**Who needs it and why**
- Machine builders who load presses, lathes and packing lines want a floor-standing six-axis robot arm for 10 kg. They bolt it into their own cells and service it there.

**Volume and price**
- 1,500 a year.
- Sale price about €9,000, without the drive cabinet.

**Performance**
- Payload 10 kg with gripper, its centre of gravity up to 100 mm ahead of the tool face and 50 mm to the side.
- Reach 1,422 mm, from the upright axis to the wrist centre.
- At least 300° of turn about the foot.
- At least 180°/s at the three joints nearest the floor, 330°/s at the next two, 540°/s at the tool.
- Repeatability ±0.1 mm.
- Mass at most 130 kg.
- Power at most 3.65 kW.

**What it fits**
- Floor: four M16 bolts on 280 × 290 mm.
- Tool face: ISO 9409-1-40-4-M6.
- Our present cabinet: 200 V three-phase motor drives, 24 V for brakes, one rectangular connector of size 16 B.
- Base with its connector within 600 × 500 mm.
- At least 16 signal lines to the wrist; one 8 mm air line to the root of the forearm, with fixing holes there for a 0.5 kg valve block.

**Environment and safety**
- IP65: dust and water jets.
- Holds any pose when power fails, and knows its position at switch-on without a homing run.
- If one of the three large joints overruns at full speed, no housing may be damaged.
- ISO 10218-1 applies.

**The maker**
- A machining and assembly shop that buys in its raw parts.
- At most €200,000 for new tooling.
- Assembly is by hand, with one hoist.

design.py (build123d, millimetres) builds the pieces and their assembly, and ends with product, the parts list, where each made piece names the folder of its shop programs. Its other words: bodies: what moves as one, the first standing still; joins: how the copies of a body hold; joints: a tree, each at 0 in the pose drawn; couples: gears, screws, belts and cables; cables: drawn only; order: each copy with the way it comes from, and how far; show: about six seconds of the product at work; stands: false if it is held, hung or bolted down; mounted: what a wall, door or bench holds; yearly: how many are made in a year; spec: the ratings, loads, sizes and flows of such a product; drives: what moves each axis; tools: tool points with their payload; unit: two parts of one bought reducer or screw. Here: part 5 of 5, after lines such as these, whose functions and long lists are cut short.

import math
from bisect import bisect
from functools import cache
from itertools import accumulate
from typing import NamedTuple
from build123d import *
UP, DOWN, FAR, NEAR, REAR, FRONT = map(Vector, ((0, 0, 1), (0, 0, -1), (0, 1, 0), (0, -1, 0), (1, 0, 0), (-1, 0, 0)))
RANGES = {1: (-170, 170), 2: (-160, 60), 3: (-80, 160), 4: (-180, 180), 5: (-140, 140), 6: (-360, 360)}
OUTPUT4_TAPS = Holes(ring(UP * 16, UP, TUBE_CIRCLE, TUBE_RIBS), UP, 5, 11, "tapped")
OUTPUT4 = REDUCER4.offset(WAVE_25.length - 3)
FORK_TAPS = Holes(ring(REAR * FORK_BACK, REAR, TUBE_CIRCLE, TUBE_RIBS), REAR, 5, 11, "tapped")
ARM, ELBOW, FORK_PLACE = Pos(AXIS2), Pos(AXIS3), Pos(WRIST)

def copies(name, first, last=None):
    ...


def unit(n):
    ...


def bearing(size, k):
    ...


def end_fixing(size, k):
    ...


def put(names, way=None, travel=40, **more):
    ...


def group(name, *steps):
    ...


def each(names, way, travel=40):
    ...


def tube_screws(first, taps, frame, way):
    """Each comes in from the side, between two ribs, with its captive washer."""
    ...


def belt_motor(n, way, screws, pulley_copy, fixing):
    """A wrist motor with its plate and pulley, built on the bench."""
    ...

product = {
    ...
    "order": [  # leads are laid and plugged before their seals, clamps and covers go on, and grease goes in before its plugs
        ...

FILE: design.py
        group("elbow", put("Elbow housing-1"), put("@reducer 3", FAR, 60), put(copies("Case 3 screw", 16), FAR), each(("Elbow stop pin-1", "Elbow buffer-1"), FAR, 50), put("Stop set screw-1", FRONT), put("@motor 3", NEAR, 150), put(copies("Motor 80 screw", 4), NEAR, 80), put("Grease plug-6", REAR),
              put("@reducer 4", FRONT, 70), put(copies("Case 4 screw", 12), FRONT), put("Belt 4-1", in_place="wound"), put("@motor 4", REAR), put(copies("Tension screw", 2), REAR),  # endless belts, laid over the pulleys with the motor slid in; this one hangs on the reducer's pulley before its motor comes
              put("Cable sleeve-1", FRONT, 80), put("@output flange", FRONT), put(copies("Output 4 screw", 8), FRONT), put("Motor lead seal-1", UP),
              each(("Earth lug-4", "Earth screw-4"), UP)),
        put("@elbow", NEAR, 50), put(copies("Carrier 3 screw", 9), FAR, 80), put(copies("Grease plug", 4, 5), FAR, 80),
        group("reducer 6", put(unit(6)), each(("Reducer 6 O-ring-1", "Mitre shim-1", "Mitre gear-2", *end_fixing(3, 4)), REAR, 50)),
        group("reducer 5", put(unit(5)), put("Reducer 5 O-ring-1", NEAR)),
        group("tilt", put("Tilt body-1"), put("Wrist grease plug-1", UP), put("Wrist grease plug-2", DOWN), put("Tilt O-ring-1", FAR), put("Trunnion O-ring-1", NEAR)),
        group("trunnion", put("Trunnion-1"), put(bearing(6712, 1), FAR), put("Shaft seal-1", FAR), put(bearing(6900, 1), FAR), put("Bevel shaft-1", NEAR, 60), put("Wave washer-1", NEAR), put(bearing(6900, 2), NEAR), put("Gear spacer-1", FAR), put("Pulley spacer-1", NEAR), put(copies("Shaft key", 2), REAR, 10), each(("Mitre gear-1", *end_fixing(3, 3)), FAR)),
        belt_motor(5, FAR, copies("Motor 60 screw", 5, 8), "Motor pulley-2", end_fixing(4, 2)),
        belt_motor(6, NEAR, copies("Motor 40 screw", 4), "Small pulley-1", end_fixing(3, 1)),
        group("wrist", put("Wrist fork-1"), put("Cheek lip seal-1", NEAR), put("Tube dowel-2", REAR), put("@tilt", FRONT, 110), put("@reducer 5", FAR), put(copies("Case 5 screw", 8), FAR), put(copies("Output 5 screw", 6), NEAR, 110),
              put("@reducer 6", FRONT, 60), put(copies("Case 6 screw", 8), FRONT), put("Tool flange-1", FRONT), put(copies("Tool flange screw", 4), FRONT),
              put("@trunnion", NEAR, 70), put(copies("Trunnion screw", 4), NEAR), each(("Motor pulley-3", *end_fixing(4, 3)), FAR), each(("Small pulley-2", *end_fixing(3, 2)), NEAR),
              put("@motor 5", path=[FRONT * 5, FAR * 120]), put("@motor 6", NEAR, 120), put(["Belt 5-1", "Belt 6-1"], in_place="wound"), put(copies("Tension screw", 3, 6), FAR), put(copies("Tension screw", 7, 10), NEAR),
              each(("Socket gasket-1", "User socket-1"), UP), put(copies("Socket screw", 2), UP), put("Wrist junction-1", NEAR), put(copies("Junction screw", 2), NEAR)),
        group("tube", put("Forearm tube-1"), put("Forearm O-ring-1", REAR), put(["Forearm O-ring-2", "Lead grip-1"], FRONT)),
        put("@tube", FRONT), *tube_screws(1, OUTPUT4_TAPS, OUTPUT4.location, FRONT), put("@wrist", FRONT), *tube_screws(9, FORK_TAPS, FORK_PLACE, REAR),
        *each(("Earth lug-5", "Earth screw-5"), NEAR),
        *(step for k, way in ((1, FAR), (2, NEAR)) for step in (*each((f"Wrist gasket-{k}", f"Wrist cover-{k}"), way), put(copies("Wrist cover screw", 6 * k - 5, 6 * k), way))),
        *each(("Gland gasket-1", "Elbow gland-1"), FRONT, 20), put(copies("Gland screw", 4), FRONT, 20),
        group("wrist lead clamp", put("Wrist lead clamp-1"), put("Wrist lead insert-1", REAR)), put("@wrist lead clamp", UP, 80), put(copies("Lead clamp screw", 3, 4), UP, 70),
        group("elbow cover", put("Elbow cover-1"), put("Air fitting-2", NEAR)),
        put("Deck gasket-1", UP, 80), put(copies("Gasket limiter", 4), UP), put(["Arch gasket-1", "Tower gasket-1"], UP, 100),
        put("@elbow cover", path=[(REAR + UP) * 4 + NEAR * 2, UP * 110]),  # it meets its three gaskets at a slant, and wipes none
        put([*copies("Elbow cover screw", 3), "Ear screw-1"], UP, 110),
        put(copies("Harness clamp", 2), FAR), put(copies("Clamp screw", 4), FAR),
        group("strap", put("Cell strap-1"), put("Cell pad-1", REAR)),
        group("base clamp", put("Base clamp-1"), put("Cable seal-2", FRONT)),
        group("plate", put("Connector plate-1"), put("Flange gasket-1", REAR), put("Main connector-1", REAR), put(copies("Connector screw", 4), REAR), put("Air fitting-1", REAR), each(("Earth lug-1", "Earth screw-1"), FRONT), put(copies("Board spacer", 4), FRONT), put("Battery board-1", FRONT),
              put(copies("Board screw", 4), FRONT), each(("Cell pad-2", *copies("Backup cell", 2)), FRONT), put("@strap", FRONT), put(copies("Strap screw", 2), FRONT),
              put("Clamp bracket-1", FRONT), put(copies("Bracket screw", 2), FRONT), put("@base clamp", NEAR), put(copies("Base clamp screw", 2), NEAR, 70)),
        put("Floor O-ring-1", DOWN), put("Floor plate-1", DOWN), put(copies("Floor screw", 12), DOWN),
        *each(("Earth lug-2", "Earth screw-2"), REAR), put("Connector gasket-1", REAR), put("@plate", REAR, 110), put(copies("Plate screw", 10), REAR),
    ],
    "show": [
        {"move": {"axis 1": 55, "axis 2": -48, "axis 3": 8, "axis 5": -50}, "seconds": 1.4},
        {"move": {"axis 2": -62, "axis 3": 2, "axis 5": -30, "axis 6": 90}, "seconds": 0.7},
        {"move": {"axis 1": -10, "axis 2": 10, "axis 3": 25, "axis 4": 90, "axis 5": 45}, "seconds": 1.3},
        {"move": {"axis 1": -120, "axis 2": -50, "axis 3": 15, "axis 4": 0, "axis 5": -55, "axis 6": -270}, "seconds": 1.5},
        {"move": {f"axis {n}": 0 for n in RANGES}, "seconds": 1.5},
    ],
    "stands": False,
    "mounted": ["Base-1"],
    "spec": {"grams": 130000, "watts": 3650, "ip": 65, "mates": [["Tool flange-1", "PCD 40"]]},
}
